**Background**

Truck diesels drive their alternator, water pump and other accessories with one eight-rib PK belt, 28.5 mm wide. The belt stretches with age and flutters with the engine's firing. A maker of replacement parts needs an automatic belt tensioner whose pulley presses on the belt's smooth back. Yearly volume is 50,000.

**Goals**

- Push on the belt with at least 500 N at mid travel and 250 N at the slack end, averaged over both directions of movement.
- Move the pulley at least 22 mm between its ends of travel.
- Damp flutter: friction of 15 to 40 % of the mean force.
- Arrive loaded and locked, so that one fitter can lay the belt and then release it. Moving the pulley back with a 400 mm bar of 1/2 inch square drive takes at most 150 N.
- Show from outside when the belt has stretched too far.

**Constraints**

- Mounting: a flat engine bracket, with two M8 bolts coming through it 76 mm apart. Each needs at least 12 mm of thread.
- The belt's middle runs 91 mm from the bracket's face.
- Room: 125 mm from the bracket's face, and 80 mm around the point midway between the bolts, in every position.
- The belt's back may not bend round less than 70 mm diameter.
- Belt load on the pulley peaks at 1,100 N. The pulley may then tilt by at most 0.5 degrees, or the belt climbs.
- The unit must stay usable after a fitter pulls 200 N on the 400 mm bar against the end of travel.
- Mass: at most 1.3 kg.
- Surroundings: up to 100 °C, with oil mist and salt spray.

---

**Where the pulley can go**

The belt plane is 91 mm out from the bracket and the room is only 80 mm in radius, so the unit will be long and slim. I want a pulley on a swinging arm, turned by a torsion spring in a cup on the bracket. The first question is whether the pulley sits beside the cup or in front of it.

Beside it, the pulley could be held close to its pivot bearings. But with a housing of 31.5 mm radius and even the smallest pulley allowed, 35 mm in radius, the arm would be over 66 mm long and the pulley would reach past 100 mm. In front of the cup, the arm can be short. I choose 29 mm, with a 78 mm tread and 85 mm flanges: 29 + 42.5 = 71.5 mm of reach. A swing of 55 degrees gives 2 × 29 × sin 27.5° = 26.8 mm of stroke. The price is an overhung load, which the pivot has to carry.

**Spring**

At 29 mm, 500 N asks for 14.5 Nm at mid travel and 250 N for 7.3 Nm at the slack end. The spring has 7.3 coils of 39 mm mean diameter and a rate of about 0.29 Nm a degree. It is wound 85 degrees when locked, so it gives 32 × 0.29 = 9.3 Nm at the free stop, 17.3 Nm at mid travel and 25 Nm at the load stop.

Wire of 5.6 mm across and 5.2 mm along the axis has a section modulus of 5.2 × 5.6² / 6 = 27 mm³. That gives 920 MPa at 25 Nm, and about 1,050 MPa at the inner edge with the coil's curvature. I order spring steel of 1,700 MPa. Round wire of the same modulus would be 6.5 mm thick and, being stiffer, would need about 8.6 coils. Its stack would be more than 12 mm taller, and there is only 1 mm between the arm's web and the pulley's rear edge.

The spring is wound open, so its coils grow. The cup's wall stands more than 2.5 mm away from them, except at one rib that takes the first coil's side thrust.

**Damping from the spring's own force**

A friction washer at the pivot would rub at about 10 mm radius. For 15 % of 17.3 Nm at a friction of 0.15 it would need about 1,700 N of axial force, from another spring. The main spring already offers a force at a better radius. Its upper leg pushes the arm at about 28 mm, with 17.3 / 0.028 = 620 N, and the reaction presses the top coil outward. I put a steel shoe round that coil and a plastic pad on the shoe, rubbing on the cup's bore at 26.5 mm radius. The pad gives 0.15 × 620 N × 26.5 mm = 2.5 Nm, or 14 %. The pivot's bushings add friction, and I estimate about 21 % in all. The force follows the spring's torque and takes up wear by itself.

The leg clamps the shoe's tab against the arm, so the pad follows small swings without play. The pad is PA6. The friction of 0.15 asks for a PTFE-filled, heat-stabilised grade.

**An overhung pivot**

The arm turns on a 15.96 mm shaft in two flanged, PTFE-lined bushings at the ends of a 37 mm hub. Their 0.04 mm of play tilts the pulley by only 0.06 degrees. At 1,100 N the belt bends the shaft with 74 Nm where it leaves its post, or 186 MPa.

Once pressed in, the bushings measure anything from 15.99 to 16.06 mm inside. With a single journal size the worst fit would tilt the loaded pulley by 0.55 degrees, 0.05 too much. So the journals are ground in four sizes, from 15.96 to 16.005 mm in steps of 0.015 mm, each within 0.005 mm. Each arm is paired with a base that keeps the mean play of the two bushings within 0.06 mm. The price is measuring and sorting.

The bushings' flanges run between the post and a plate staked on the shaft, with 0.35 mm of end play. A bushing may have a radius of up to 1 mm under its flange, so the hub's mouths have 1.2 mm chamfers. With chamfers smaller than that radius the flange could stand proud and eat into the end play.

A bought cap closes the pivot's front. At the back, the arm's skirt overlaps a lip on the cup with about 0.5 mm of gap, as a labyrinth. Only at the nook for the spring's upper leg does it open to about 4 mm.

**Castings**

Base and arm are die-cast in aluminium A380. At this volume the dies are justified, and casting gives the cup, lugs, stops and pockets in one shot. In iron these two pieces would weigh about 0.9 kg in place of 0.35 kg, and the unit would pass 1.3 kg. Casting asks for 1 to 2 degrees of draft, cored holes and even walls, so small pockets lighten the ears and the drive lug. The base is cast round the grooved and knurled shaft. Only the foot, the friction bore, the seats for bushings, cap and pulley bearing, and the threaded and pin holes are machined.

The shaft is cold-headed 23MnB4 with an induction-hardened, ground journal. Its end stays soft for staking.

**Stops, lock and the fitter's bar**

A lug on the base's rim runs in a covered slot in the arm's skirt, and the slot's ends are the two stops. Two degrees short of the load stop, a 4 mm pin passes through a lug on each casting. It carries 25 Nm / 35 mm = 714 N, or 57 MPa in shear. The fitter turns the arm back a little and draws it.

The bar goes into a cast square on the arm, whose middle lies 25 mm outside the pulley's rim. Using the pulley bolt as the drive would save this lug, but the fitter could then loosen or overtighten it. With the bar pointing away from the pivot, 200 N gives 89 Nm, and the spring adds 9 Nm at the free stop. The stop lug then takes about 3,100 N on 29 mm², or 107 MPa.

A notch in the skirt runs along two shallow fields on the base's rim and leaves them 3 degrees before the free stop. That is the sign to change the belt.

**Pulley**

Two identical halves are drawn from 1.5 mm DC01 and riveted back to back. The flanges stand 30.4 mm apart, so the belt has about 1 mm free at each side. Each half has a hub bored for a sealed double-row 17 × 40 × 17.5 mm bearing, and a lip that traps its outer ring.

An M10 flange bolt clamps the inner ring between two pressed dust shields. At 50 Nm it pulls about 25 kN, which puts about 106 MPa on the arm's shoulder under the ring; A380 yields at 160 MPa. A 4 mm washer bridges the bearing's bore, and 19.5 mm of thread engages.

**Assembly**

1. Lower the spring into the base and hook its leg into the pocket.
2. Hang the shoe, with its moulded pad, over the upper leg.
3. Press the bushings into the arm, measure their bores and take, from the bases prepared so far, one with the journal size that suits them. Twist the arm against the spring and push it home over the stop lug.
4. Add the plate, stake the shaft and press in the cap.
5. Press the pulley halves onto the bearing and rivet them.
6. Stack rear shield, pulley, front cover and washer, and tighten the bolt.
7. Sweep the arm to test its torque, wind it back and insert the pin.

**Check against the brief**

- Push: met by calculation, with 595 N at mid travel (at least 500) and 320 N at the free stop (at least 250).
- Stroke: met, 26.8 mm (at least 22).
- Damping: to be tested; estimated at 21 %.
- Locked delivery and wear sign: met, by the pin at 57 MPa and the notch 3 degrees before the free stop.
- Fitter's force: met. Even with 40 % friction, 35 Nm is less than 100 N on the bar (at most 150).
- Mounting: met, with M8 threads 76 mm apart and 14 mm of full thread (at least 12).
- Belt plane: met, 91 mm, within the end play.
- Room: met, 113.4 mm long (at most 125) and 71.5 mm in radius (at most 80).
- Belt bending: met, 78 mm (at least 70).
- Tilt: to be tested. I estimate 0.44 degrees at the load stop with bending, at the drawn play of 0.04 mm. The loosest pair has 0.06 mm. That is 0.02 mm more, which over 37 mm adds 0.03 degrees and makes 0.47. At 100 °C the aluminium hub can widen the play by another 0.015 mm, which makes 0.49. The belt doesn't run there, but this is so close to the limit that such a pair must be measured, both cold and at 100 °C. Above 0.5 degrees, the shaft and its bushings must grow.
- Abuse by 200 N on the bar: to be tested. I expect slight local yielding in a corner of the square and at the stop lug's root. Both have to be worked out before release, and thickened if the yielding spreads.
- Mass: met, 1.1 kg (at most 1.3).
- Heat, oil and salt: to be tested. If oil or salt gets in at the leg's nook, the cup's rim must be widened under it.

Some weak spots remain. The free stop has no buffer if a belt breaks. The arm can hit it with up to 17 J, so the lug must be calculated for that blow or given a buffer. The push falls as the belt stretches. The spring's leg bends are tight, at 1.1 wire depths inside, and their fatigue stress is still to be calculated. The pad can't be replaced, so a worn unit is changed whole.

design.py (build123d, millimetres) builds the pieces and their assembly, and ends with product, the parts list, where each made piece names the folder of its shop programs. Its other words: bodies: what moves as one, the first standing still; joins: how the copies of a body hold; joints: a tree, each at 0 in the pose drawn; after: joints that move first; holds_by: the pair that keeps a setting, or hand, or load; loose: taken away before the rest moves; stops: copies that meet at the end of a range; springs: their two ends; order: each copy with the way it comes from, and how far; show: about six seconds of the product at work; stands: false if it is held, hung or bolted down; mounted: what a wall, door or bench holds; set: formed after fitting; part_of: the larger machine; yearly: how many are made in a year; spec: the ratings, loads, sizes and flows of such a product; tolerances: datums, sizes and fits that matter, by piece.

FILE: design.py
"""Automatic belt tensioner. In each piece Z is the pivot's direction, from the foot toward the pulley."""
from math import acos, asin, cos, degrees, radians, sin, tan

from build123d import *


# Pose and travel. A positive turn of the arm lets the spring down.
BASE_TURN, FREE_STOP, LOAD_STOP = -35, 53, -2
DRAFT, CORE_DRAFT, STOCK, LEAD_IN = 1, 1.5, 0.5, 0.6

# Base; its angles count from the line of the ears
CUP_R, RIM_Z, FOOT_T, FLANK_ANGLE = 30.5, 44, 4.5, 44
EAR_X, EAR_R, EAR_Z, EAR_BLEND = 38, 9.5, 23, 5
MOUNT_D, MOUNT_DEPTH, MOUNT_DRILL, MOUNT_DRILL_DEPTH, MOUNT_SINK = 8, 15, 6.8, 18.5, 9.4  # M8 x 1.25, blind end
EAR_POCKET_D, EAR_POCKETS, EAR_POCKET_Z = 4.6, [(32.2, 5.3), (32.2, -5.3), (-32.2, 5.3)], 5  # keep the ears' walls even
COLLAR_R, COLLAR_Z, STEP_Z = 34.5, 34, 36
STEP_ANGLES, STEP_SLANT = (-154, -51), 5  # the parting rises here; draft makes its line a small step
WINDOW_R, WINDOW_ANGLES, WINDOW_CORNER = (24.5, 33), (-171, -142), (30.5, -155)
HOOD_R, HOOD_ANGLES, POCKET_Z = 36, (-183, -140), 30  # houses the spring's lower leg and carries the stop lug
GROOVE_R, GROOVE_W = 29.5, 9  # lets that leg down into its pocket
BORE_R, BORE_Z, FLOOR_T, CUP_DRAFT = 26.5, 42, 6, 1.25  # friction wall
LIP_R, LIP_Z, SILL_Z, LIP_GAP = 28.9, 61, 49, (-11, 110)  # labyrinth lip; it drops to a sill where the upper leg swings
POST_R, POST_Z, POST_DRAFT, POST_BLEND = 13, 23.5, 3, 2.5
STOP_R, STOP_ANGLES, STOP_Z = 34.4, (-181, -155), 51  # stop lug
SEAT_W, BASE_SEATS, ARM_SEATS = 3, (66, 156, 246), (32, 117, 255)  # ribs, in degrees along each end coil

# Locking pin and its lugs; the angle counts from the arm
PIN_D, PIN_L, PIN_Z, PIN_CHAMFER, PIN_HOLE = 4, 56, 16, 0.4, 4.2
PIN_R, PIN_ANGLE, LUG_R, LUG_BLEND, LUG_SPAN, LUG_Z = 35, -113.5, 4.5, 2.5, 20, 59.5

# Wear indicator: a notch in the arm's skirt runs along two fields on the base's rim, and leaves them before the free stop; angles count from the arm
POINTER_ANGLE, POINTER_W, POINTER_H, FIELDS, FIELD_H, MARK_DEPTH = -96, 1.2, 3, [(-81, -76.5), (-74.5, -46)], 2, 0.5

# Arm; its angles count from the line to the pulley
ARM_L, SKIRT_R, SKIRT_Z, ARM_PARTING, TOP_Z = 29, 31.5, 45, 50.5, 69
SEAM, SEAM_W = 0.3, 0.6  # ridge along the parting line
ROOM_R, CEILING_Z = 29.5, 66
WEB_X, WEB_SLOPE, WEB_Z = 7, 38, 73
BULGE_R, BULGE_ANGLES = 36.5, (-50, -42.5, -23, -17)
NOOK_R, NOOK_ANGLES = 33, (-47, -38.5, -25)  # takes the spring's upper leg
LEG_ANGLE, ABUTMENT_R, ABUTMENT_W, ABUTMENT_DRAFT = -30.5, 25, 6, 0.5  # the leg presses the shoe's tab on it
BOSS_R, BOSS_Z, FLARE_R, FLARE_Z = 10, 60, 13, 78
BOSS_SECTOR = 31  # the parting rises here; draft makes its line a small step
HUB_R, THRUST_Z, RECESS_WALL = 12.5, 62, 3
SLOT_R, SLOT_Z = 35.2, 52.5  # the ends of this slot meet the stop lug
GUARD_R, GUARD_Z, GUARD_END, GUARD_RAMP = 37.5, 58, 5, 34  # covers the slot, and runs out so many degrees beyond it
SLOT_ANGLES = STOP_ANGLES[0] + BASE_TURN - FREE_STOP, STOP_ANGLES[1] + BASE_TURN - LOAD_STOP
DRIVE_SQUARE, DRIVE_R, DRIVE_ANGLE = 12.8, 46, 128  # ISO 1174 square for the fitter's 1/2 inch bar
DRIVE_LUG_R, DRIVE_FLARE, DRIVE_Z = 14, 15, 63  # its lug
DRIVE_POCKET_D, DRIVE_POCKETS, DRIVE_POCKET_Z = 4.6, [(36.5, -17), (34, 0), (36.5, 17)], SLOT_Z + 3  # keep its root even
SHOULDER_R, BOLT_RELIEF, BOLT_RELIEF_DEPTH, BOLT_THREAD_DEPTH = 12.5, 10.5, 10, 32
BOLT_DRILL, BOLT_DRILL_DEPTH = 8.5, 34.5

# Pivot
SHAFT_D, JOURNAL_D, TENON_D, STAKE_D, STAKE_H = 16.2, 15.96, 11, 13.5, 1.2  # the journal is the smallest of four sizes, 0.015 apart, paired with the bushings' bores
ANCHOR_D, ANCHORS, KNURL = 14.6, [(3, 5), (7, 9)], (11, 21)  # grooves and knurl that the base is cast round
BUSH_ID, HUB_BORE, BUSH_L, BUSH_FLANGE_D, BUSH_FLANGE_T, BUSH_GRIP = 16, 18, 17, 24, 1, 0.04  # ISO 3547 flanged bush in an H7 seat
BUSH_BEND_R, HUB_CHAMFER = 1, 1.2  # the largest ISO 3547 radius under its flange; the hub's mouths clear it, so the flanges seat flat
PLATE_D, PLATE_T, PLATE_HOLE, END_PLAY = 25, 3, 11.1, 0.35  # post and plate hold the flanges between them, with more play than the stack scatters
CAP_D, CAP_H, CAP_T, CAP_GRIP = 30, 8, 1.5, 0.08  # end cap VK 30 x 8 in an H8 seat, its rubber skin as squeezed
HUB_Z, PLATE_Z, RECESS_R = POST_Z + END_PLAY + BUSH_FLANGE_T, THRUST_Z + BUSH_FLANGE_T, CAP_D / 2

# Spring of rectangular wire: 0.29 Nm a degree, wound open by PRELOAD as pinned: 9 Nm at the free stop, 25 Nm and 1050 MPa at the load stop
WIRE, WIRE_H = 5.6, 5.2  # across and along the axis; the coils stay apart though coiling thickens their inner edge
WIRE_CORNER, COIL_R, FULL_COILS, PITCH, LEG_BEND_R, LEG_L, PRELOAD = 0.6, 19.5, 7, 6, 9, 5, 85
LEG_LEAD = degrees(asin((LEG_BEND_R + WIRE / 2) / (COIL_R + LEG_BEND_R)))  # from the face that a leg lies on to the coil
COIL_START = WINDOW_ANGLES[0] + LEG_LEAD + 0.7  # on the base, allowing for the wall's draft
COIL_END = LEG_ANGLE - LEG_LEAD  # on the arm
COIL_TURN = 360 * FULL_COILS + COIL_END - COIL_START - BASE_TURN
COIL_H, SPRING_Z = PITCH * COIL_TURN / 360, FLOOR_T + WIRE_H / 2
SPRING_TOP, LEG_R = SPRING_Z + COIL_H + WIRE_H / 2, (COIL_R + LEG_BEND_R) * cos(radians(LEG_LEAD)) + LEG_L
LEG_TIP = tuple(Vector(LEG_R, WIRE / 2).rotate(Axis.Z, -LEG_LEAD))[:2]
TOP_LEG = Pos(Z=COIL_H) * Rot(Z=COIL_TURN) * Rot(X=180)

# Damper, where the force on the upper leg presses the top coil outward
PAD_ANGLE, PAD_SPAN, PAD_Z, PAD_H, PEG_D, PEG_ANGLES = -128, 29, 43, 17.5, 4, (-18, 0, 18)
SHOE_T, SHOE_SPAN, SHOE_BEND, SHOE_TOP, TAB_Z = 2, 35, 2, CEILING_Z - 0.5, SILL_Z + 1
SHOE_STRAIGHT, SHOE_NOTCH = 10, 28  # in degrees back from the tab
SHOE_R, SHOE_END = COIL_R + WIRE / 2 + SHOE_T, PAD_ANGLE - SHOE_SPAN - LEG_ANGLE
SHOE_CORNER = SHOE_R / cos(radians(SHOE_STRAIGHT))
TAB_R = SHOE_CORNER + SHOE_BEND * tan(radians(45 - SHOE_STRAIGHT / 2))

# Pulley, shields and bolt
TREAD_R, FLANGE_R, PULLEY_W, PULLEY_Z, SHEET, FLANGE_SLOPE, HUB_LIP_R = 39, 42.5, 34, 91, 1.5, 5, 17
BEARING_ID, BEARING_OD, BEARING_W, BEARING_CORNER, RING_R = 17, 40, 17.5, 0.6, 12.2  # 3203
RIVETS, RIVET_R, RIVET_D, RIVET_HOLE, RIVET_HEAD_D, RIVET_HEAD_H = 6, 29.5, 4, 4.1, 7, 2.4
HUB_SEAT_R, HUB_STOCK = (BEARING_OD - 0.03) / 2, 0.15  # drawn small and bored to 40 P7
HUB_DRAWN_R, FLANGE_RISE = HUB_SEAT_R - HUB_STOCK, tan(radians(FLANGE_SLOPE))
TREAD_H = PULLEY_W / 2 - SHEET / cos(radians(FLANGE_SLOPE)) - (FLANGE_R - TREAD_R) * FLANGE_RISE
SHIELD_T, COVER_T, DISH, PULLEY_BENDS, SHIELD_BENDS = 0.8, 1, 3, (BEARING_CORNER, 1), (1, 1.5)
# Profiles of the pressings, before their rims are trimmed: from the pulley's middle, and from the inner ring's faces
HALF = [(HUB_LIP_R, BEARING_W / 2), (HUB_DRAWN_R, BEARING_W / 2), (HUB_DRAWN_R, 0), (TREAD_R, 0), (TREAD_R, TREAD_H), (TREAD_R + 10, TREAD_H + 10 * FLANGE_RISE)]
SHIELD = [(8.6, 0), (13.6, 0), (16.6, -DISH), (26, -DISH), (28, 2), (35, 2), (37, -8)]
COVER = [(5.25, 0), (13.6, 0), (16.6, DISH), (24.5, DISH), (28, -4)]
BOLT_D, BOLT_L, BOLT_AF, BOLT_HEAD_H, BOLT_FLANGE_D, BOLT_FLANGE_T = 10, 35, 15, 8.6, 22.3, 1.5  # DIN 6921
WASHER_D, WASHER_HOLE, WASHER_T = 25, 10.5, 4  # DIN 7349; it bridges the bearing's bore
BEARING_Z = PULLEY_Z - BEARING_W / 2
SHOULDER_Z, SPIGOT_Z, COVER_Z = BEARING_Z - SHIELD_T, BEARING_Z + BEARING_W - 0.5, BEARING_Z + BEARING_W

UP = (Align.CENTER, Align.CENTER, Align.MIN)


def polar(r, angle):
    return r * cos(radians(angle)), r * sin(radians(angle))


def disc(r, x=0, y=0):
    with BuildSketch() as s, Locations((x, y)):
        Circle(r)
    return s.sketch


def sector(r, start, end, inner=0):
    with BuildSketch() as s:
        Circle(r)
        Polygon((0, 0), *[polar(3 * r, a) for a in (start, (start + end) / 2, end)], align=None, mode=Mode.INTERSECT)
        if inner:
            Circle(inner, mode=Mode.SUBTRACT)
    return s.sketch


def bar(r0, r1, width, angle=0, offset=0):
    with BuildSketch() as s, Locations(Rot(Z=angle) * Pos((r0 + r1) / 2, offset)):
        Rectangle(r1 - r0, width)
    return s.sketch


def drafted(sketch, z0, z1, angle=DRAFT):
    """The sketch, extruded from z0 to z1; its sides lean in by the angle on the way."""
    body = Solid.extrude(sketch.face().moved(Pos(Z=z0)), (0, 0, z1 - z0))
    sides = [f for f in body.faces() if abs(f.normal_at().Z) < 0.5]
    return body.draft(sides, Plane((0, 0, z0), z_dir=(0, 0, z1 - z0)), angle)


def rounded(body, end, radius):
    """Rounds the rim of the body's lowest (0) or highest (-1) face."""
    return body.fillet(radius, body.faces().sort_by(Axis.Z)[end].edges())


def turned(points, corners=(), radius=0):
    """The profile (r, z) revolved about Z; the corners of those numbers are rounded."""
    with BuildPart() as p:
        with BuildSketch(Plane.XZ) as s:
            Polygon(*points, align=None)
            for k in corners:
                fillet(s.vertices().sort_by_distance(points[k])[0], radius)
        revolve(axis=Axis.Z)
    return p.part


def on_circle(sketch, r):
    return [v for v in sketch.vertices() if abs(Vector(v).length - r) < 0.01]


def lug_outline(r, angle):
    with BuildSketch() as s:
        Circle(r)
        with Locations(Rot(Z=angle) * Pos(PIN_R / 2, 0)):
            SlotCenterToCenter(PIN_R, 2 * LUG_R)
        fillet(on_circle(s, r), LUG_BLEND)
    return s.sketch


def foot_outline():
    x, y = polar(CUP_R, FLANK_ANGLE)
    span = Vector(x - EAR_X, y)
    tx, ty = polar(EAR_R, degrees(acos(span.X / span.length) - acos(EAR_R / span.length)))
    with BuildSketch() as s:
        with BuildLine():
            flank = Line((x, y), (EAR_X + tx, ty))
            ThreePointArc(flank @ 1, (EAR_X + EAR_R, 0), (EAR_X + tx, -ty))
            Line((EAR_X + tx, -ty), (x, -y))
            mirror(about=Plane.YZ)
            for side in (1, -1):
                ThreePointArc((x, side * y), (0, side * CUP_R), (-x, side * y))
        make_face()
    return s.sketch


def window_core():
    (r0, r1), (a0, a1), (corner_r, corner) = WINDOW_R, WINDOW_ANGLES, WINDOW_CORNER
    with BuildSketch() as s:
        with BuildLine():
            Polyline(polar(r1, corner), polar(corner_r, a1), polar(r0, a1))
            RadiusArc(polar(r0, a1), polar(r0, a0), r0)
            Line(polar(r0, a0), polar(r1 - 0.5, a0))
            RadiusArc(polar(r1 - 0.5, a0), polar(r1, corner), -r1 / 2)
        make_face()
        fillet([v for v in s.vertices() if v not in on_circle(s, r0)], 1.2)
    return drafted(s.sketch, -STOCK, POCKET_Z, CORE_DRAFT)


def cup_room():
    """The cup's inside as cast."""
    return rounded(drafted(disc(BORE_R - 0.25), LIP_Z, FLOOR_T, CUP_DRAFT), 0, 0.5)


def base_step():
    step = drafted(sector(2 * CUP_R, *STEP_ANGLES), FOOT_T, STEP_Z, STEP_SLANT)
    return step.fillet(2.5, [step.edges().filter_by(GeomType.LINE).group_by(Axis.Z)[-1].sort_by(Axis.X)[-1]])


def base_casting():
    """The base as it leaves the die, with its machining stock; the shaft stands in its post."""
    foot = foot_outline()
    with BuildSketch() as ears:
        Circle(CUP_R)
        SlotCenterToCenter(2 * EAR_X, 2 * EAR_R - 0.2)
        fillet(on_circle(ears, CUP_R), EAR_BLEND)
    pin_angle = PIN_ANGLE - BASE_TURN
    lug = lug_outline(CUP_R - 1, pin_angle) & sector(2 * PIN_R, pin_angle - LUG_SPAN, pin_angle + LUG_SPAN)
    collar = lug + sector(COLLAR_R, STEP_ANGLES[0] + 5, pin_angle)
    hood = foot & sector(HOOD_R, *HOOD_ANGLES, BORE_R - 3)
    with BuildPart() as p:
        # Foot, ears and cup
        add(drafted(foot, FOOT_T, -STOCK))
        add(drafted(ears.sketch, FOOT_T, EAR_Z))
        add(drafted(disc(CUP_R), FOOT_T, RIM_Z))
        add(drafted(foot, FOOT_T, STEP_Z, -DRAFT) & base_step())
        # Collar with the pin lug, and the cove under it
        add(rounded(drafted(collar, STEP_Z, COLLAR_Z), 0, 1.2))
        add(drafted(collar, STEP_Z, RIM_Z))
        with BuildSketch(Plane.XZ.rotated((0, 0, HOOD_ANGLES[1] - 6))):
            with BuildLine():
                cove = RadiusArc((CUP_R, COLLAR_Z - 3.5), (COLLAR_R - 1.5, COLLAR_Z + 0.2), 4)
                Polyline(cove @ 1, (CUP_R, COLLAR_Z + 0.2), cove @ 0)
            make_face()
        revolve(axis=Axis.Z, revolution_arc=pin_angle + 9 - HOOD_ANGLES[1])
        # Hood, stop lug and lip
        add(drafted(hood, FOOT_T, RIM_Z))
        add(drafted(sector(STOP_R, *STOP_ANGLES, BORE_R + 1), RIM_Z, STOP_Z))
        add(drafted(disc(LIP_R), RIM_Z, LIP_Z))
        add(drafted(sector(CUP_R, *LIP_GAP), SILL_Z, LIP_Z + 1, -3), mode=Mode.SUBTRACT)
        # Spring room, window, leg groove and wear fields
        add(cup_room(), mode=Mode.SUBTRACT)
        add(window_core(), mode=Mode.SUBTRACT)
        add(drafted(bar(COIL_R, GROOVE_R, GROOVE_W, COIL_START - LEG_LEAD, GROOVE_W / 2), POCKET_Z - 4, LIP_Z + 1, -DRAFT), mode=Mode.SUBTRACT)
        for start, end in FIELDS:
            field = sector(COLLAR_R, start - BASE_TURN, end - BASE_TURN, CUP_R - (RIM_Z - FOOT_T) * tan(radians(DRAFT)) - MARK_DEPTH)
            add(drafted(field, RIM_Z, RIM_Z - FIELD_H, 3), mode=Mode.SUBTRACT)
        # Post for the shaft, and ribs that seat the first coil; the first rib also takes its side thrust
        foot_r = POST_R + (POST_Z - FLOOR_T) * tan(radians(POST_DRAFT))
        add(turned([(0, FLOOR_T - 1), (foot_r + 3, FLOOR_T - 1), (foot_r + 3, FLOOR_T), (foot_r, FLOOR_T), (POST_R, POST_Z), (0, POST_Z)], [3], POST_BLEND))
        for along in BASE_SEATS:
            add(drafted(bar(COIL_R - 1.5, BORE_R, SEAT_W, COIL_START + along), FLOOR_T + PITCH * (along - 5) / 360, FLOOR_T, -3))
        add(drafted(bar(COIL_R + WIRE / 2 + 0.15, BORE_R, 2 * SEAT_W, COIL_START + BASE_SEATS[0]), FLOOR_T + WIRE_H + 1, FLOOR_T, -DRAFT))
        # Cored holes
        for x in (EAR_X, -EAR_X):
            add(drafted(disc(MOUNT_DRILL / 2 - 0.2, x), -STOCK, MOUNT_DRILL_DEPTH - 0.5, 2), mode=Mode.SUBTRACT)
        for at in EAR_POCKETS:
            add(drafted(disc(EAR_POCKET_D / 2, *at), EAR_Z, EAR_POCKET_Z, 2), mode=Mode.SUBTRACT)
        add(drafted(disc(PIN_HOLE / 2 - 0.15, *polar(PIN_R, pin_angle)), RIM_Z, COLLAR_Z, 2), mode=Mode.SUBTRACT)
    return p.part


def make_base():
    with BuildPart() as p:
        add(base_casting())
        split(bisect_by=Plane.XY)
        add(make_pivot_shaft(), mode=Mode.SUBTRACT)
        with Locations((0, 0, BORE_Z)):
            Cylinder(BORE_R, LIP_Z, align=UP, mode=Mode.SUBTRACT)
        with Locations((*polar(PIN_R, PIN_ANGLE - BASE_TURN), RIM_Z)):
            Hole(PIN_HOLE / 2, RIM_Z - COLLAR_Z + 1)
        with Locations(*[Pos(x, 0) * Rot(X=180) for x in (EAR_X, -EAR_X)]):
            CounterSinkHole(MOUNT_D / 2, MOUNT_SINK / 2, MOUNT_DEPTH, 90)
            Hole(MOUNT_DRILL / 2, MOUNT_DRILL_DEPTH)
    return p.part


def arm_outline(proud=0):
    (a0, a1, a2, a3), skirt, bulge = BULGE_ANGLES, SKIRT_R + proud, BULGE_R + proud
    with BuildSketch() as s:
        with BuildLine():
            Polyline(polar(bulge, a1), polar(skirt, a0))
            ThreePointArc(polar(skirt, a0), (-skirt, 0), polar(skirt, a3))
            Line(polar(skirt, a3), polar(bulge, a2))
            RadiusArc(polar(bulge, a2), polar(bulge, a1), bulge)
        make_face()
        fillet(s.vertices(), 1.5)
    return s.sketch


def arm_room():
    a0, a1, a2 = NOOK_ANGLES
    with BuildSketch() as s:
        with BuildLine():
            Polyline(polar(NOOK_R, a1), polar(ROOM_R, a0))
            ThreePointArc(polar(ROOM_R, a0), (-ROOM_R, 0), polar(ROOM_R, a2))
            Line(polar(ROOM_R, a2), polar(NOOK_R, a2))
            RadiusArc(polar(NOOK_R, a2), polar(NOOK_R, a1), NOOK_R)
        make_face()
        fillet(s.vertices(), 1.2)
    abutment = bar(ABUTMENT_R, BULGE_R, ABUTMENT_W, LEG_ANGLE, SHOE_T + ABUTMENT_W / 2)
    return rounded(drafted(s.sketch, SKIRT_Z, CEILING_Z, CORE_DRAFT), -1, 0.5) - drafted(abutment, CEILING_Z, TAB_Z, ABUTMENT_DRAFT)


def guard_outline():
    a0, a1 = SLOT_ANGLES
    with BuildSketch() as s:
        with BuildLine():
            arc = RadiusArc(polar(GUARD_R, a0 - GUARD_END), polar(GUARD_R, a1 + GUARD_END), -GUARD_R)
            Polyline(arc @ 1, polar(SKIRT_R - 1, a1 + GUARD_RAMP), polar(SKIRT_R - 1, a0 - GUARD_RAMP), arc @ 0)
        make_face()
    return s.sketch


def drive_outline():
    with BuildSketch() as s:
        with BuildLine():
            end = CenterArc((DRIVE_R, 0), DRIVE_LUG_R, DRIVE_FLARE - 90, 180 - 2 * DRIVE_FLARE)
            Polyline(end @ 1, end @ 1 + (end % 1) * (DRIVE_R - 12), end @ 0 - (end % 0) * (DRIVE_R - 12), end @ 0)
        make_face()
    return s.sketch.rotate(Axis.Z, DRIVE_ANGLE)


def stop_slot():
    return rounded(drafted(sector(SLOT_R, *SLOT_ANGLES, ROOM_R - 3), SKIRT_Z, SLOT_Z), -1, 1)


def arm_step():
    """The parting rises to the boss's collar within this."""
    return drafted(sector(2 * SKIRT_R, -BOSS_SECTOR, BOSS_SECTOR, RECESS_R + 1), ARM_PARTING, FLARE_Z, 3)

def arm_casting():
    """The arm as it leaves the die, with its machining stock."""
    outline = arm_outline()
    boss_side = drafted(outline, ARM_PARTING, FLARE_Z, -DRAFT)
    under_boss = boss_side & arm_step()
    ramp = Plane((WEB_X, 0, TOP_Z), z_dir=(sin(radians(WEB_SLOPE)), 0, -cos(radians(WEB_SLOPE))))
    with BuildSketch() as square, Locations(Rot(Z=DRIVE_ANGLE) * Pos(DRIVE_R, 0)):
        RectangleRounded(DRIVE_SQUARE, DRIVE_SQUARE, 0.5)
    with BuildPart() as p:
        # Cap with its raised web, seam, pin lug, drive lug, guard over the stop lug, and pointer
        add(rounded(drafted(outline, ARM_PARTING, WEB_Z), -1, 1))
        split(bisect_by=ramp)
        add(rounded(drafted(outline, ARM_PARTING, TOP_Z), -1, 1))
        add(rounded(drafted(outline, ARM_PARTING, SKIRT_Z), 0, 0.5))
        add(drafted(arm_outline(SEAM) - sector(2 * SKIRT_R, -BOSS_SECTOR, BOSS_SECTOR), ARM_PARTING, ARM_PARTING - SEAM_W))
        add(under_boss.split(Plane.XY.offset(WEB_Z), Keep.BOTTOM))
        for shape, top in ((lug_outline(SKIRT_R - 0.3, PIN_ANGLE), LUG_Z), (drive_outline(), DRIVE_Z)):
            add(rounded(drafted(shape, ARM_PARTING, SKIRT_Z), 0, 0.5))
            add(rounded(drafted(shape, ARM_PARTING, top), -1, 1))
        add([drafted(guard_outline(), ARM_PARTING, z) for z in (SKIRT_Z, GUARD_Z)])
        add([drafted(square.sketch, ARM_PARTING, z, -CORE_DRAFT) for z in (SKIRT_Z, DRIVE_Z)], mode=Mode.SUBTRACT)
        add(drafted(bar(SKIRT_R - 0.1 - MARK_DEPTH, PIN_R, POINTER_W, POINTER_ANGLE), SKIRT_Z, SKIRT_Z + POINTER_H, 3), mode=Mode.SUBTRACT)
        # Pulley boss with its collar, which ends on the skirt's wall, and the bearing's spigot
        add(drafted(disc(FLARE_R + 0.2, ARM_L), FLARE_Z, WEB_Z, -3) & under_boss)
        with BuildSketch(Plane.XZ.shift_origin((ARM_L, 0, 0))) as boss:
            Polygon((0, BOSS_Z), (BOSS_R - 0.5, BOSS_Z), (BOSS_R, FLARE_Z - 1.5), (FLARE_R - 0.1, FLARE_Z - 1), (FLARE_R, FLARE_Z), (0, FLARE_Z), align=None)
            fillet(boss.vertices().sort_by_distance((BOSS_R, FLARE_Z))[0], 2.5)
            fillet(boss.vertices().sort_by_distance((BOSS_R, BOSS_Z))[0], 1)
        revolve(axis=Axis((ARM_L, 0, 0), (0, 0, 1)))
        add(drafted(disc(ROOM_R - 1), WEB_Z, FLARE_Z + 1, -3), mode=Mode.SUBTRACT)
        add([arm_room(), stop_slot()], mode=Mode.SUBTRACT)
        add(drafted(disc(BOSS_R - 2.5, ARM_L), BOSS_Z, WEB_Z - 1, -CORE_DRAFT))
        add(drafted(disc(SHOULDER_R, ARM_L), SHOULDER_Z + STOCK, FLARE_Z, -DRAFT))
        add(drafted(disc(SHOULDER_R + 0.1, ARM_L), FLARE_Z, WEB_Z, -DRAFT) & boss_side)
        add(drafted(disc(BEARING_ID / 2 + 0.4, ARM_L), SPIGOT_Z + STOCK, SHOULDER_Z, -DRAFT))
        # Hub, which widens round the recess for plate and cap, and ribs that seat the last coil
        head = RECESS_R + RECESS_WALL
        add(turned([(0, HUB_Z), (HUB_R, HUB_Z), (HUB_R + 1, THRUST_Z - 6), (head, THRUST_Z - 1.5), (head + 0.3, CEILING_Z), (0, CEILING_Z)], [2, 3], 3))
        for along in ARM_SEATS:
            add(drafted(bar(HUB_R - 1, COIL_R + 2, SEAT_W, COIL_END - along), SPRING_TOP - PITCH * (along - 5) / 360, CEILING_Z, -2))
        # Cored holes
        add(drafted(disc(RECESS_R - 0.7), THRUST_Z + STOCK, WEB_Z + 1, -2), mode=Mode.SUBTRACT)
        for z in (HUB_Z, THRUST_Z + STOCK):
            add(drafted(disc(HUB_BORE / 2 - 0.3), z, (HUB_Z + THRUST_Z) / 2, CORE_DRAFT), mode=Mode.SUBTRACT)
        add(drafted(disc(HUB_BORE / 2 + HUB_CHAMFER), HUB_Z, HUB_Z + 2, 45), mode=Mode.SUBTRACT)
        relief = SPIGOT_Z - BOLT_RELIEF_DEPTH + STOCK
        add(drafted(disc(BOLT_RELIEF / 2 - 0.2, ARM_L), SPIGOT_Z + STOCK, relief, 2), mode=Mode.SUBTRACT)
        add(drafted(disc(BOLT_DRILL / 2 - 0.15, ARM_L), relief, SPIGOT_Z - BOLT_DRILL_DEPTH, 1.2), mode=Mode.SUBTRACT)
        add(drafted(disc(PIN_HOLE / 2 - 0.15, *polar(PIN_R, PIN_ANGLE)), LUG_Z, SKIRT_Z, 2), mode=Mode.SUBTRACT)
        for r, angle in DRIVE_POCKETS:
            add(drafted(disc(DRIVE_POCKET_D / 2, *polar(r, DRIVE_ANGLE + angle)), DRIVE_Z, DRIVE_POCKET_Z, 3), mode=Mode.SUBTRACT)
    return p.part


def make_arm():
    with BuildPart() as p:
        add(arm_casting())
        with Locations((0, 0, THRUST_Z)):
            Cylinder(RECESS_R, WEB_Z, align=UP, mode=Mode.SUBTRACT)
            CounterSinkHole(HUB_BORE / 2, HUB_BORE / 2 + HUB_CHAMFER, THRUST_Z - HUB_Z, 90)
        with BuildSketch(Plane.XY.offset(SHOULDER_Z)), Locations((ARM_L, 0)):
            Circle(FLARE_R)
            Circle(BEARING_ID / 2, mode=Mode.SUBTRACT)
        extrude(amount=2 * BEARING_W, mode=Mode.SUBTRACT)
        split(bisect_by=Plane.XY.offset(SPIGOT_Z), keep=Keep.BOTTOM)
        chamfer(p.faces().sort_by(Axis.Z)[-1].outer_wire().edges(), LEAD_IN)
        with Locations((ARM_L, 0, SPIGOT_Z)):
            CounterBoreHole(BOLT_D / 2, BOLT_RELIEF / 2, BOLT_RELIEF_DEPTH, BOLT_THREAD_DEPTH)
            Hole(BOLT_DRILL / 2, BOLT_DRILL_DEPTH)
        with Locations((*polar(PIN_R, PIN_ANGLE), LUG_Z)):
            Hole(PIN_HOLE / 2, LUG_Z - SKIRT_Z + 1)
    return p.part


def pressed(line, thickness, radii, side):
    """A round pressing: line is one of its faces, the sheet lies to that side of it, and radii are the inner ones of its first and its other bends."""
    with BuildPart() as p:
        with BuildSketch(Plane.XZ):
            with BuildLine():
                face = Polyline(line)
                for a, b, c in zip(line, line[1:], line[2:]):
                    left = (Vector(b) - Vector(a)).cross(Vector(c) - Vector(b)).Z > 0
                    corner = vertices().sort_by_distance(b)[0]
                    face = fillet(corner, radii[b != line[1]] + thickness * (left == (side == Side.LEFT)))
                offset(amount=thickness, side=side)
            make_face()
        revolve(axis=Axis.Z)
    return p.part


def make_pivot_shaft():
    # Straight knurls key it in the base and the plate on its tenon; they are drawn plain
    body, journal, tenon, top = SHAFT_D / 2, JOURNAL_D / 2, TENON_D / 2, PLATE_Z + PLATE_T
    grooves = [at for z0, z1 in ANCHORS for at in ((body, z0), (ANCHOR_D / 2, z0), (ANCHOR_D / 2, z1), (body, z1))]
    return turned([(0, 0), (body, 0), *grooves, (body, POST_Z - 1), (journal, POST_Z - 1), (journal, PLATE_Z - 0.5), (journal - 0.5, PLATE_Z),
                   (tenon, PLATE_Z), (tenon, top), (STAKE_D / 2, top), (STAKE_D / 2 - 0.6, top + STAKE_H), (0, top + STAKE_H)])


def make_pivot_bushing():
    with BuildPart() as p:
        Cylinder((HUB_BORE + BUSH_GRIP) / 2, BUSH_L - BUSH_FLANGE_T, align=UP)
        chamfer(p.edges().sort_by(Axis.Z)[-1], 0.4)
        extrude(disc(BUSH_FLANGE_D / 2), -BUSH_FLANGE_T)
        fillet(p.edges().group_by(Axis.Z)[2].sort_by(SortBy.RADIUS)[0], BUSH_BEND_R)
        Hole(BUSH_ID / 2)
    return p.part


def make_pivot_cap():
    with BuildPart() as p:
        Cylinder((CAP_D + CAP_GRIP) / 2, CAP_H, align=UP)
        chamfer(p.edges().filter_by(GeomType.CIRCLE), LEAD_IN)
        Cylinder(CAP_D / 2 - CAP_T, CAP_H - CAP_T, align=UP, mode=Mode.SUBTRACT)
    return p.part


def make_retaining_plate():
    with BuildPart() as p:
        Cylinder(PLATE_D / 2, PLATE_T, align=UP)
        Hole(PLATE_HOLE / 2)
    return p.part


def make_torsion_spring():
    # Free, it has PRELOAD more of a turn and stands 1.4 longer: that seats its end coils with 40 N. The bushings' flanges locate the arm
    with BuildPart() as leg:
        with BuildLine():
            bend = JernArc((COIL_R, 0), (0, -1), LEG_BEND_R, 90 - LEG_LEAD)
            PolarLine(bend @ 1, LEG_L, direction=bend % 1)
        with BuildSketch(Plane.XZ) as wire, Locations((COIL_R, 0)):
            RectangleRounded(WIRE, WIRE_H, WIRE_CORNER)
        sweep()
    with BuildPart() as p:
        with BuildLine():
            coil = Helix(PITCH, COIL_H, COIL_R)
        sweep(wire.sketch, coil, is_frenet=True)
        add([leg.part, TOP_LEG * leg.part])
    return p.part


def pegs(turn=0):
    """They fan out, and so lock the pad in the shoe's holes."""
    peg = Solid.make_cylinder(PEG_D / 2, 3 * SHOE_T, Plane((COIL_R, 0, PAD_Z + PAD_H / 2), z_dir=(1, 0, 0)))
    return [peg.rotate(Axis.Z, turn + a) for a in PEG_ANGLES]


def make_damping_shoe():
    # A band round the top coil. It bridges the spring's leg, which clamps its tab to the arm, so that it follows without play
    with BuildPart() as p:
        with BuildSketch(Plane.XY.offset(PAD_Z)):
            with BuildLine():
                arc = CenterArc((0, 0), SHOE_R, SHOE_END, -SHOE_STRAIGHT - SHOE_END)
                FilletPolyline(arc @ 1, (SHOE_CORNER, 0), (LEG_R + 0.5, 0), radius=SHOE_BEND)
                offset(amount=SHOE_T, side=Side.LEFT)
            make_face()
        extrude(amount=SHOE_TOP - PAD_Z, dir=(0, 0, 1))
        notch = sector(NOOK_R, -SHOE_NOTCH, SHOE_NOTCH)
        extrude(notch, TAB_Z, mode=Mode.SUBTRACT)
        extrude(notch & bar(0, TAB_R, 2 * NOOK_R), SPRING_TOP, mode=Mode.SUBTRACT)
        add(pegs(PAD_ANGLE - LEG_ANGLE), mode=Mode.SUBTRACT)
    return p.part


def make_friction_pad():
    # Moulded onto the shoe, level with the top coil, and rubs on the cup's bore; its ends slope as lead-ins
    with BuildPart() as p:
        add(pegs())
        extrude(sector(SHOE_R, -SHOE_SPAN, SHOE_SPAN, SHOE_R - SHOE_T), LIP_Z, mode=Mode.INTERSECT)
        with BuildSketch(Plane.XY.offset(PAD_Z)):
            with BuildLine():
                face = CenterArc((0, 0), BORE_R, -PAD_SPAN, 2 * PAD_SPAN)
                back = CenterArc((0, 0), SHOE_R, 1 - SHOE_SPAN, 2 * SHOE_SPAN - 2)
                for end in (0, 1):
                    Line(face @ end, back @ end)
            make_face()
        extrude(amount=PAD_H, dir=(0, 0, 1))
    return p.part


def make_pulley_half():
    # The tread takes an 8PK belt, 28.5 wide, with 1 mm free at each flange. The hub is the 40 mm seat of the 3203 bearing, and its lip traps the outer ring
    with BuildPart() as p:
        add(pressed(HALF, SHEET, PULLEY_BENDS, Side.LEFT))
        Cylinder(FLANGE_R, 2 * PULLEY_W, mode=Mode.INTERSECT)
        Cylinder(HUB_SEAT_R, BEARING_W / 2, align=UP, mode=Mode.SUBTRACT)
        with PolarLocations(RIVET_R, RIVETS):
            Hole(RIVET_HOLE / 2)
    return p.part


def make_rivet():
    with BuildPart() as p:
        with BuildSketch(Plane.XZ):
            with BuildLine():
                head = TangentArc((0, RIVET_HEAD_H), (RIVET_HEAD_D / 2, 0), tangent=(1, 0))
                Polyline(head @ 1, (RIVET_D / 2, 0), (RIVET_D / 2, -SHEET), (0, -SHEET), head @ 0)
            make_face()
        revolve(axis=Axis.Z)
        mirror(about=Plane.XY.offset(-SHEET))
    return p.part


def make_rear_dust_shield():
    with BuildPart() as p:
        add(pressed(SHIELD, SHIELD_T, SHIELD_BENDS, Side.RIGHT))
        split(bisect_by=Plane.XY.offset(-DISH - SHIELD_T))
    return p.part


def make_front_dust_cover():
    with BuildPart() as p:
        add(pressed(COVER, COVER_T, SHIELD_BENDS, Side.LEFT))
        split(bisect_by=Plane.XY)
    return p.part


def make_bearing_inner_ring():
    with BuildPart() as p:
        Cylinder(RING_R, BEARING_W, align=UP)
        Hole(BEARING_ID / 2)
    return p.part


def make_bearing_outer_ring():
    with BuildPart() as p:
        Cylinder(BEARING_OD / 2, BEARING_W, align=UP)
        fillet(p.edges().filter_by(GeomType.CIRCLE), BEARING_CORNER)
        Hole(RING_R + 0.05)
        with Locations((0, 0, 0), (0, 0, BEARING_W)):
            Cylinder(HUB_LIP_R, 1, mode=Mode.SUBTRACT)  # the seals lie below the rings' faces
    return p.part


def make_pulley_bolt():
    with BuildPart() as p:
        extrude(disc(BOLT_D / 2), -BOLT_L)
        chamfer(p.edges().sort_by(Axis.Z)[0], 0.6)
        add(turned([(0, 0), (BOLT_FLANGE_D / 2, 0), (BOLT_FLANGE_D / 2, BOLT_FLANGE_T), (BOLT_AF / 2 - 1, 2 * BOLT_FLANGE_T + 0.2), (0, 2 * BOLT_FLANGE_T + 0.2)]))
        with BuildSketch():
            RegularPolygon(BOLT_AF / 2, 6, major_radius=False)
        extrude(amount=BOLT_HEAD_H)
    return p.part


def make_pulley_washer():
    with BuildPart() as p:
        Cylinder(WASHER_D / 2, WASHER_T, align=UP)
        Hole(WASHER_HOLE / 2)
    return p.part


def make_locking_pin():
    with BuildPart() as p:
        Cylinder(PIN_D / 2, PIN_L, align=UP)
        chamfer(p.edges().filter_by(GeomType.CIRCLE), PIN_CHAMFER)
    return p.part


ARM = Pos(Z=polar(DRIVE_R, DRIVE_ANGLE)[1] + DRIVE_LUG_R) * Rot(X=-90)
BASE, PULLEY = ARM * Rot(Z=BASE_TURN), ARM * Pos(ARM_L, 0)
SPRING, PIN = BASE * Pos(Z=SPRING_Z) * Rot(Z=COIL_START), ARM * Pos(*polar(PIN_R, PIN_ANGLE), PIN_Z)

if __name__ == "__main__":
    bushing, half, rivet = make_pivot_bushing(), make_pulley_half(), make_rivet()
    assembly = Compound(children=[
        BASE * make_base(),  # Base-1
        BASE * make_pivot_shaft(),  # Pivot shaft-1
        BASE * Pos(Z=PLATE_Z) * make_retaining_plate(),  # Retaining plate-1
        SPRING * make_torsion_spring(),  # Torsion spring-1
        ARM * make_arm(),  # Arm-1
        ARM * Pos(Z=HUB_Z) * bushing,  # Pivot bushing-1
        ARM * Pos(Z=THRUST_Z) * Rot(X=180) * bushing,  # Pivot bushing-2
        ARM * Pos(Z=THRUST_Z) * make_pivot_cap(),  # Pivot cap-1
        ARM * Rot(Z=LEG_ANGLE) * make_damping_shoe(),  # Damping shoe-1
        ARM * Rot(Z=PAD_ANGLE) * make_friction_pad(),  # Friction pad-1
        PULLEY * Pos(Z=BEARING_Z) * make_rear_dust_shield(),  # Rear dust shield-1
        PULLEY * Pos(Z=BEARING_Z) * make_bearing_inner_ring(),  # Bearing inner ring-1
        PULLEY * Pos(Z=BEARING_Z) * make_bearing_outer_ring(),  # Bearing outer ring-1
        PULLEY * Pos(Z=PULLEY_Z) * Rot(X=180) * half,  # Pulley half-1
        PULLEY * Pos(Z=PULLEY_Z) * half,  # Pulley half-2
        *[PULLEY * Pos(Z=PULLEY_Z + SHEET) * place * rivet for place in PolarLocations(RIVET_R, RIVETS)],  # Rivet
        PULLEY * Pos(Z=COVER_Z) * make_front_dust_cover(),  # Front dust cover-1
        PULLEY * Pos(Z=COVER_Z + COVER_T) * make_pulley_washer(),  # Pulley washer-1
        PULLEY * Pos(Z=COVER_Z + COVER_T + WASHER_T) * make_pulley_bolt(),  # Pulley bolt-1
        PIN * make_locking_pin(),  # Locking pin-1
    ])


def point(place, *xyz):
    return list((place * Pos(*xyz)).position)


FRONT, BACK, BEARING = [0, 1, 0], [0, -1, 0], "double-row ball bearing 3203-2RS C3 17 x 40 x 17.5"
RIVET_COPIES = [f"Rivet-{n + 1}" for n in range(RIVETS)]
LEG_SHIFT = polar(-2, COIL_START - LEG_LEAD + BASE_TURN)
product = {
    "name": "Automatic belt tensioner",
    "yearly": 50000,
    "pieces": {
        "Base": {"folder": "base", "material": "aluminium A380", "finish": "cast aluminium"},
        "Arm": {"folder": "arm", "material": "aluminium A380", "finish": "cast aluminium"},
        "Pivot shaft": {"folder": "pivot_shaft", "material": "bolt steel 23MnB4", "finish": "blackened steel", "set": True},
        "Retaining plate": {"folder": "retaining_plate", "material": "mild steel S235", "finish": "zinc steel"},
        "Torsion spring": {"folder": "torsion_spring", "material": "spring steel", "finish": "#2b2a28 zinc flake"},
        "Damping shoe": {"folder": "damping_shoe", "material": "mild steel S235", "finish": "blackened steel"},
        "Friction pad": {"folder": "friction_pad", "material": "PA6", "finish": "#e6dfc8 plastic"},
        "Pulley half": {"folder": "pulley_half", "material": "steel DC01", "finish": "black paint"},
        "Rear dust shield": {"folder": "rear_dust_shield", "material": "steel DC01", "finish": "#57544b zinc flake"},
        "Front dust cover": {"folder": "front_dust_cover", "material": "steel DC01", "finish": "zinc steel"},
        "Locking pin": {"folder": "locking_pin", "material": "steel C45", "finish": "zinc steel"},
        "Bearing inner ring": {"bought": BEARING, "material": "bearing steel 100Cr6", "finish": "steel", "grams": 30},
        "Bearing outer ring": {"bought": BEARING, "material": "bearing steel 100Cr6", "finish": "steel", "grams": 66},
        "Pivot bushing": {"bought": "flanged plain bush ISO 3547, steel-backed and PTFE-lined, 16 x 18 x 17", "material": "steel DC01", "finish": "steel", "grams": 8},
        "Pivot cap": {"bought": "sealing end cap VK 30 x 8, steel case with NBR skin", "material": "steel DC01", "finish": "black rubber", "grams": 8},
        "Rivet": {"bought": "RIVET 4x3"},
        "Pulley washer": {"bought": "heavy washer DIN 7349 10.5 x 25 x 4, 300 HV", "material": "steel C45", "finish": "zinc steel", "grams": 13},
        "Pulley bolt": {"bought": "hexagon flange bolt DIN 6921 M10x35 10.9 with thread-locking patch", "material": "bolt steel 23MnB4", "finish": "zinc steel",
                        "grams": 36, "threads": [{"male": True, "d": BOLT_D, "pitch": 1.5, "from": [0, 0, 0], "to": [0, 0, -BOLT_L]}]},
    },
    "bodies": {
        "base": ["Base-1", "Pivot shaft-1", "Retaining plate-1"],
        "arm": ["Arm-1", "Pivot bushing-1", "Pivot bushing-2", "Pivot cap-1", "Damping shoe-1", "Friction pad-1", "Rear dust shield-1",
                "Bearing inner ring-1", "Front dust cover-1", "Pulley washer-1", "Pulley bolt-1"],
        "pulley": ["Pulley half-1", "Pulley half-2", "Bearing outer ring-1", *RIVET_COPIES],
        "pin": ["Locking pin-1"],
    },
    "joins": [
        ["Base-1", "Pivot shaft-1", "overmould"], ["Pivot shaft-1", "Retaining plate-1", "stake"],
        ["Pivot bushing-1", "Arm-1", "press"], ["Pivot bushing-2", "Arm-1", "press"], ["Pivot cap-1", "Arm-1", "press"],
        ["Friction pad-1", "Damping shoe-1", "overmould"],
        ["Bearing outer ring-1", "Pulley half-1", "press"], ["Bearing outer ring-1", "Pulley half-2", "press"],
    ],
    "joints": [
        # The spring's load grips the pin, and the fitter eases the arm back to draw it
        {"name": "pin", "type": "slide", "on": "base", "moves": "pin", "at": point(PIN, 0, 0, 0), "axis": FRONT, "range": [0, 60], "loose": True},
        {"name": "arm", "type": "hinge", "on": "base", "moves": "arm", "at": point(ARM, 0, 0, THRUST_Z), "axis": FRONT, "range": [LOAD_STOP, FREE_STOP], "after": {"pin": 60},
         "holds_by": "load"},  # the belt
        {"name": "pulley", "type": "hinge", "on": "arm", "moves": "pulley", "at": point(PULLEY, 0, 0, PULLEY_Z), "axis": FRONT},
    ],
    "stops": [{"joint": "arm", "at": at, "between": ["Arm-1", "Base-1"]} for at in (LOAD_STOP, FREE_STOP)],
    "springs": [{"copy": "Torsion spring-1", "from": ["base", point(SPRING, *LEG_TIP, 0)],
                 "to": ["arm", point(SPRING * TOP_LEG, *LEG_TIP, 0)]}],

    "order": [
        # Shaft and shoe lie in the moulds of base and pad, and come out as one with them
        {"put": ["Pivot shaft-1"]},
        {"put": ["Base-1"], "from": BACK, "travel": 70},
        {"put": ["Torsion spring-1"], "path": [[LEG_SHIFT[0], 3, -LEG_SHIFT[1]], [0, 65, 0]]},
        {"group": "damper", "steps": [{"put": ["Damping shoe-1"]}, {"put": ["Friction pad-1"], "from": [cos(radians(PAD_ANGLE)), 0, -sin(radians(PAD_ANGLE))], "travel": 10}]},
        {"put": ["@damper"], "from": FRONT, "travel": 40},
        {"group": "lever", "steps": [{"put": ["Arm-1"]}, {"put": ["Pivot bushing-1"], "from": BACK, "travel": 20}, {"put": ["Pivot bushing-2"], "from": FRONT, "travel": 50}]},
        # The arm is twisted against the spring on its way down, rests on its free stop, and is wound back for the pin
        {"put": ["@lever"], "from": FRONT, "travel": 55},
        {"put": ["Retaining plate-1"], "from": FRONT, "travel": 40},
        {"put": ["Pivot cap-1"], "from": FRONT, "travel": 40},
        {"put": ["Rear dust shield-1"], "from": FRONT, "travel": 30},
        {"group": "wheel", "steps": [{"put": ["Pulley half-1"]}, {"put": ["Bearing inner ring-1", "Bearing outer ring-1"], "from": FRONT, "travel": 20},
                                     {"put": ["Pulley half-2"], "from": FRONT, "travel": 20}, {"put": RIVET_COPIES, "from": FRONT, "travel": 20}]},
        {"put": ["@wheel"], "from": FRONT, "travel": 35},
        {"put": ["Front dust cover-1"], "from": FRONT, "travel": 15},
        {"put": ["Pulley washer-1"], "from": FRONT, "travel": 15},
        {"put": ["Pulley bolt-1"], "from": FRONT, "travel": 45},
        {"put": ["Locking pin-1"], "from": FRONT, "travel": 60},
    ],
    "show": [
        {"move": {"pin": 60}, "seconds": 0.8}, {"move": {"arm": LOAD_STOP}, "seconds": 0.3}, {"move": {"arm": FREE_STOP}, "seconds": 1.1},
        {"move": {"arm": 15, "pulley": 540}, "seconds": 1.3, "steady": True}, {"move": {"arm": 32, "pulley": 1080}, "seconds": 1.3, "steady": True},
        {"move": {"arm": 0}, "seconds": 0.8}, {"move": {"pin": 0}, "seconds": 0.7},
    ],
    "tolerances": {"Pulley half": {"features": [{"at": [HUB_SEAT_R, 0, BEARING_W / 4 + 1], "size": "JS7", "ra": 1.6}]}},  # about the size as drawn, that is 40 P7
    "stands": False, "mounted": ["Base-1"], "part_of": "truck diesel engine",
    "spec": {"size": [None, 113, None], "grams": 1100, "mates": [["Base-1", "M8"]],
             "loads": [{"on": "Pulley half-1", "newtons": 1100, "way": [0, 0, 1], "at": point(PULLEY, 0, TREAD_R, PULLEY_Z)},  # spring and damper together
                       {"joint": "arm", "newton_metres": 80}]},  # the fitter's bar in the arm's square, 200 N at 400 mm
}
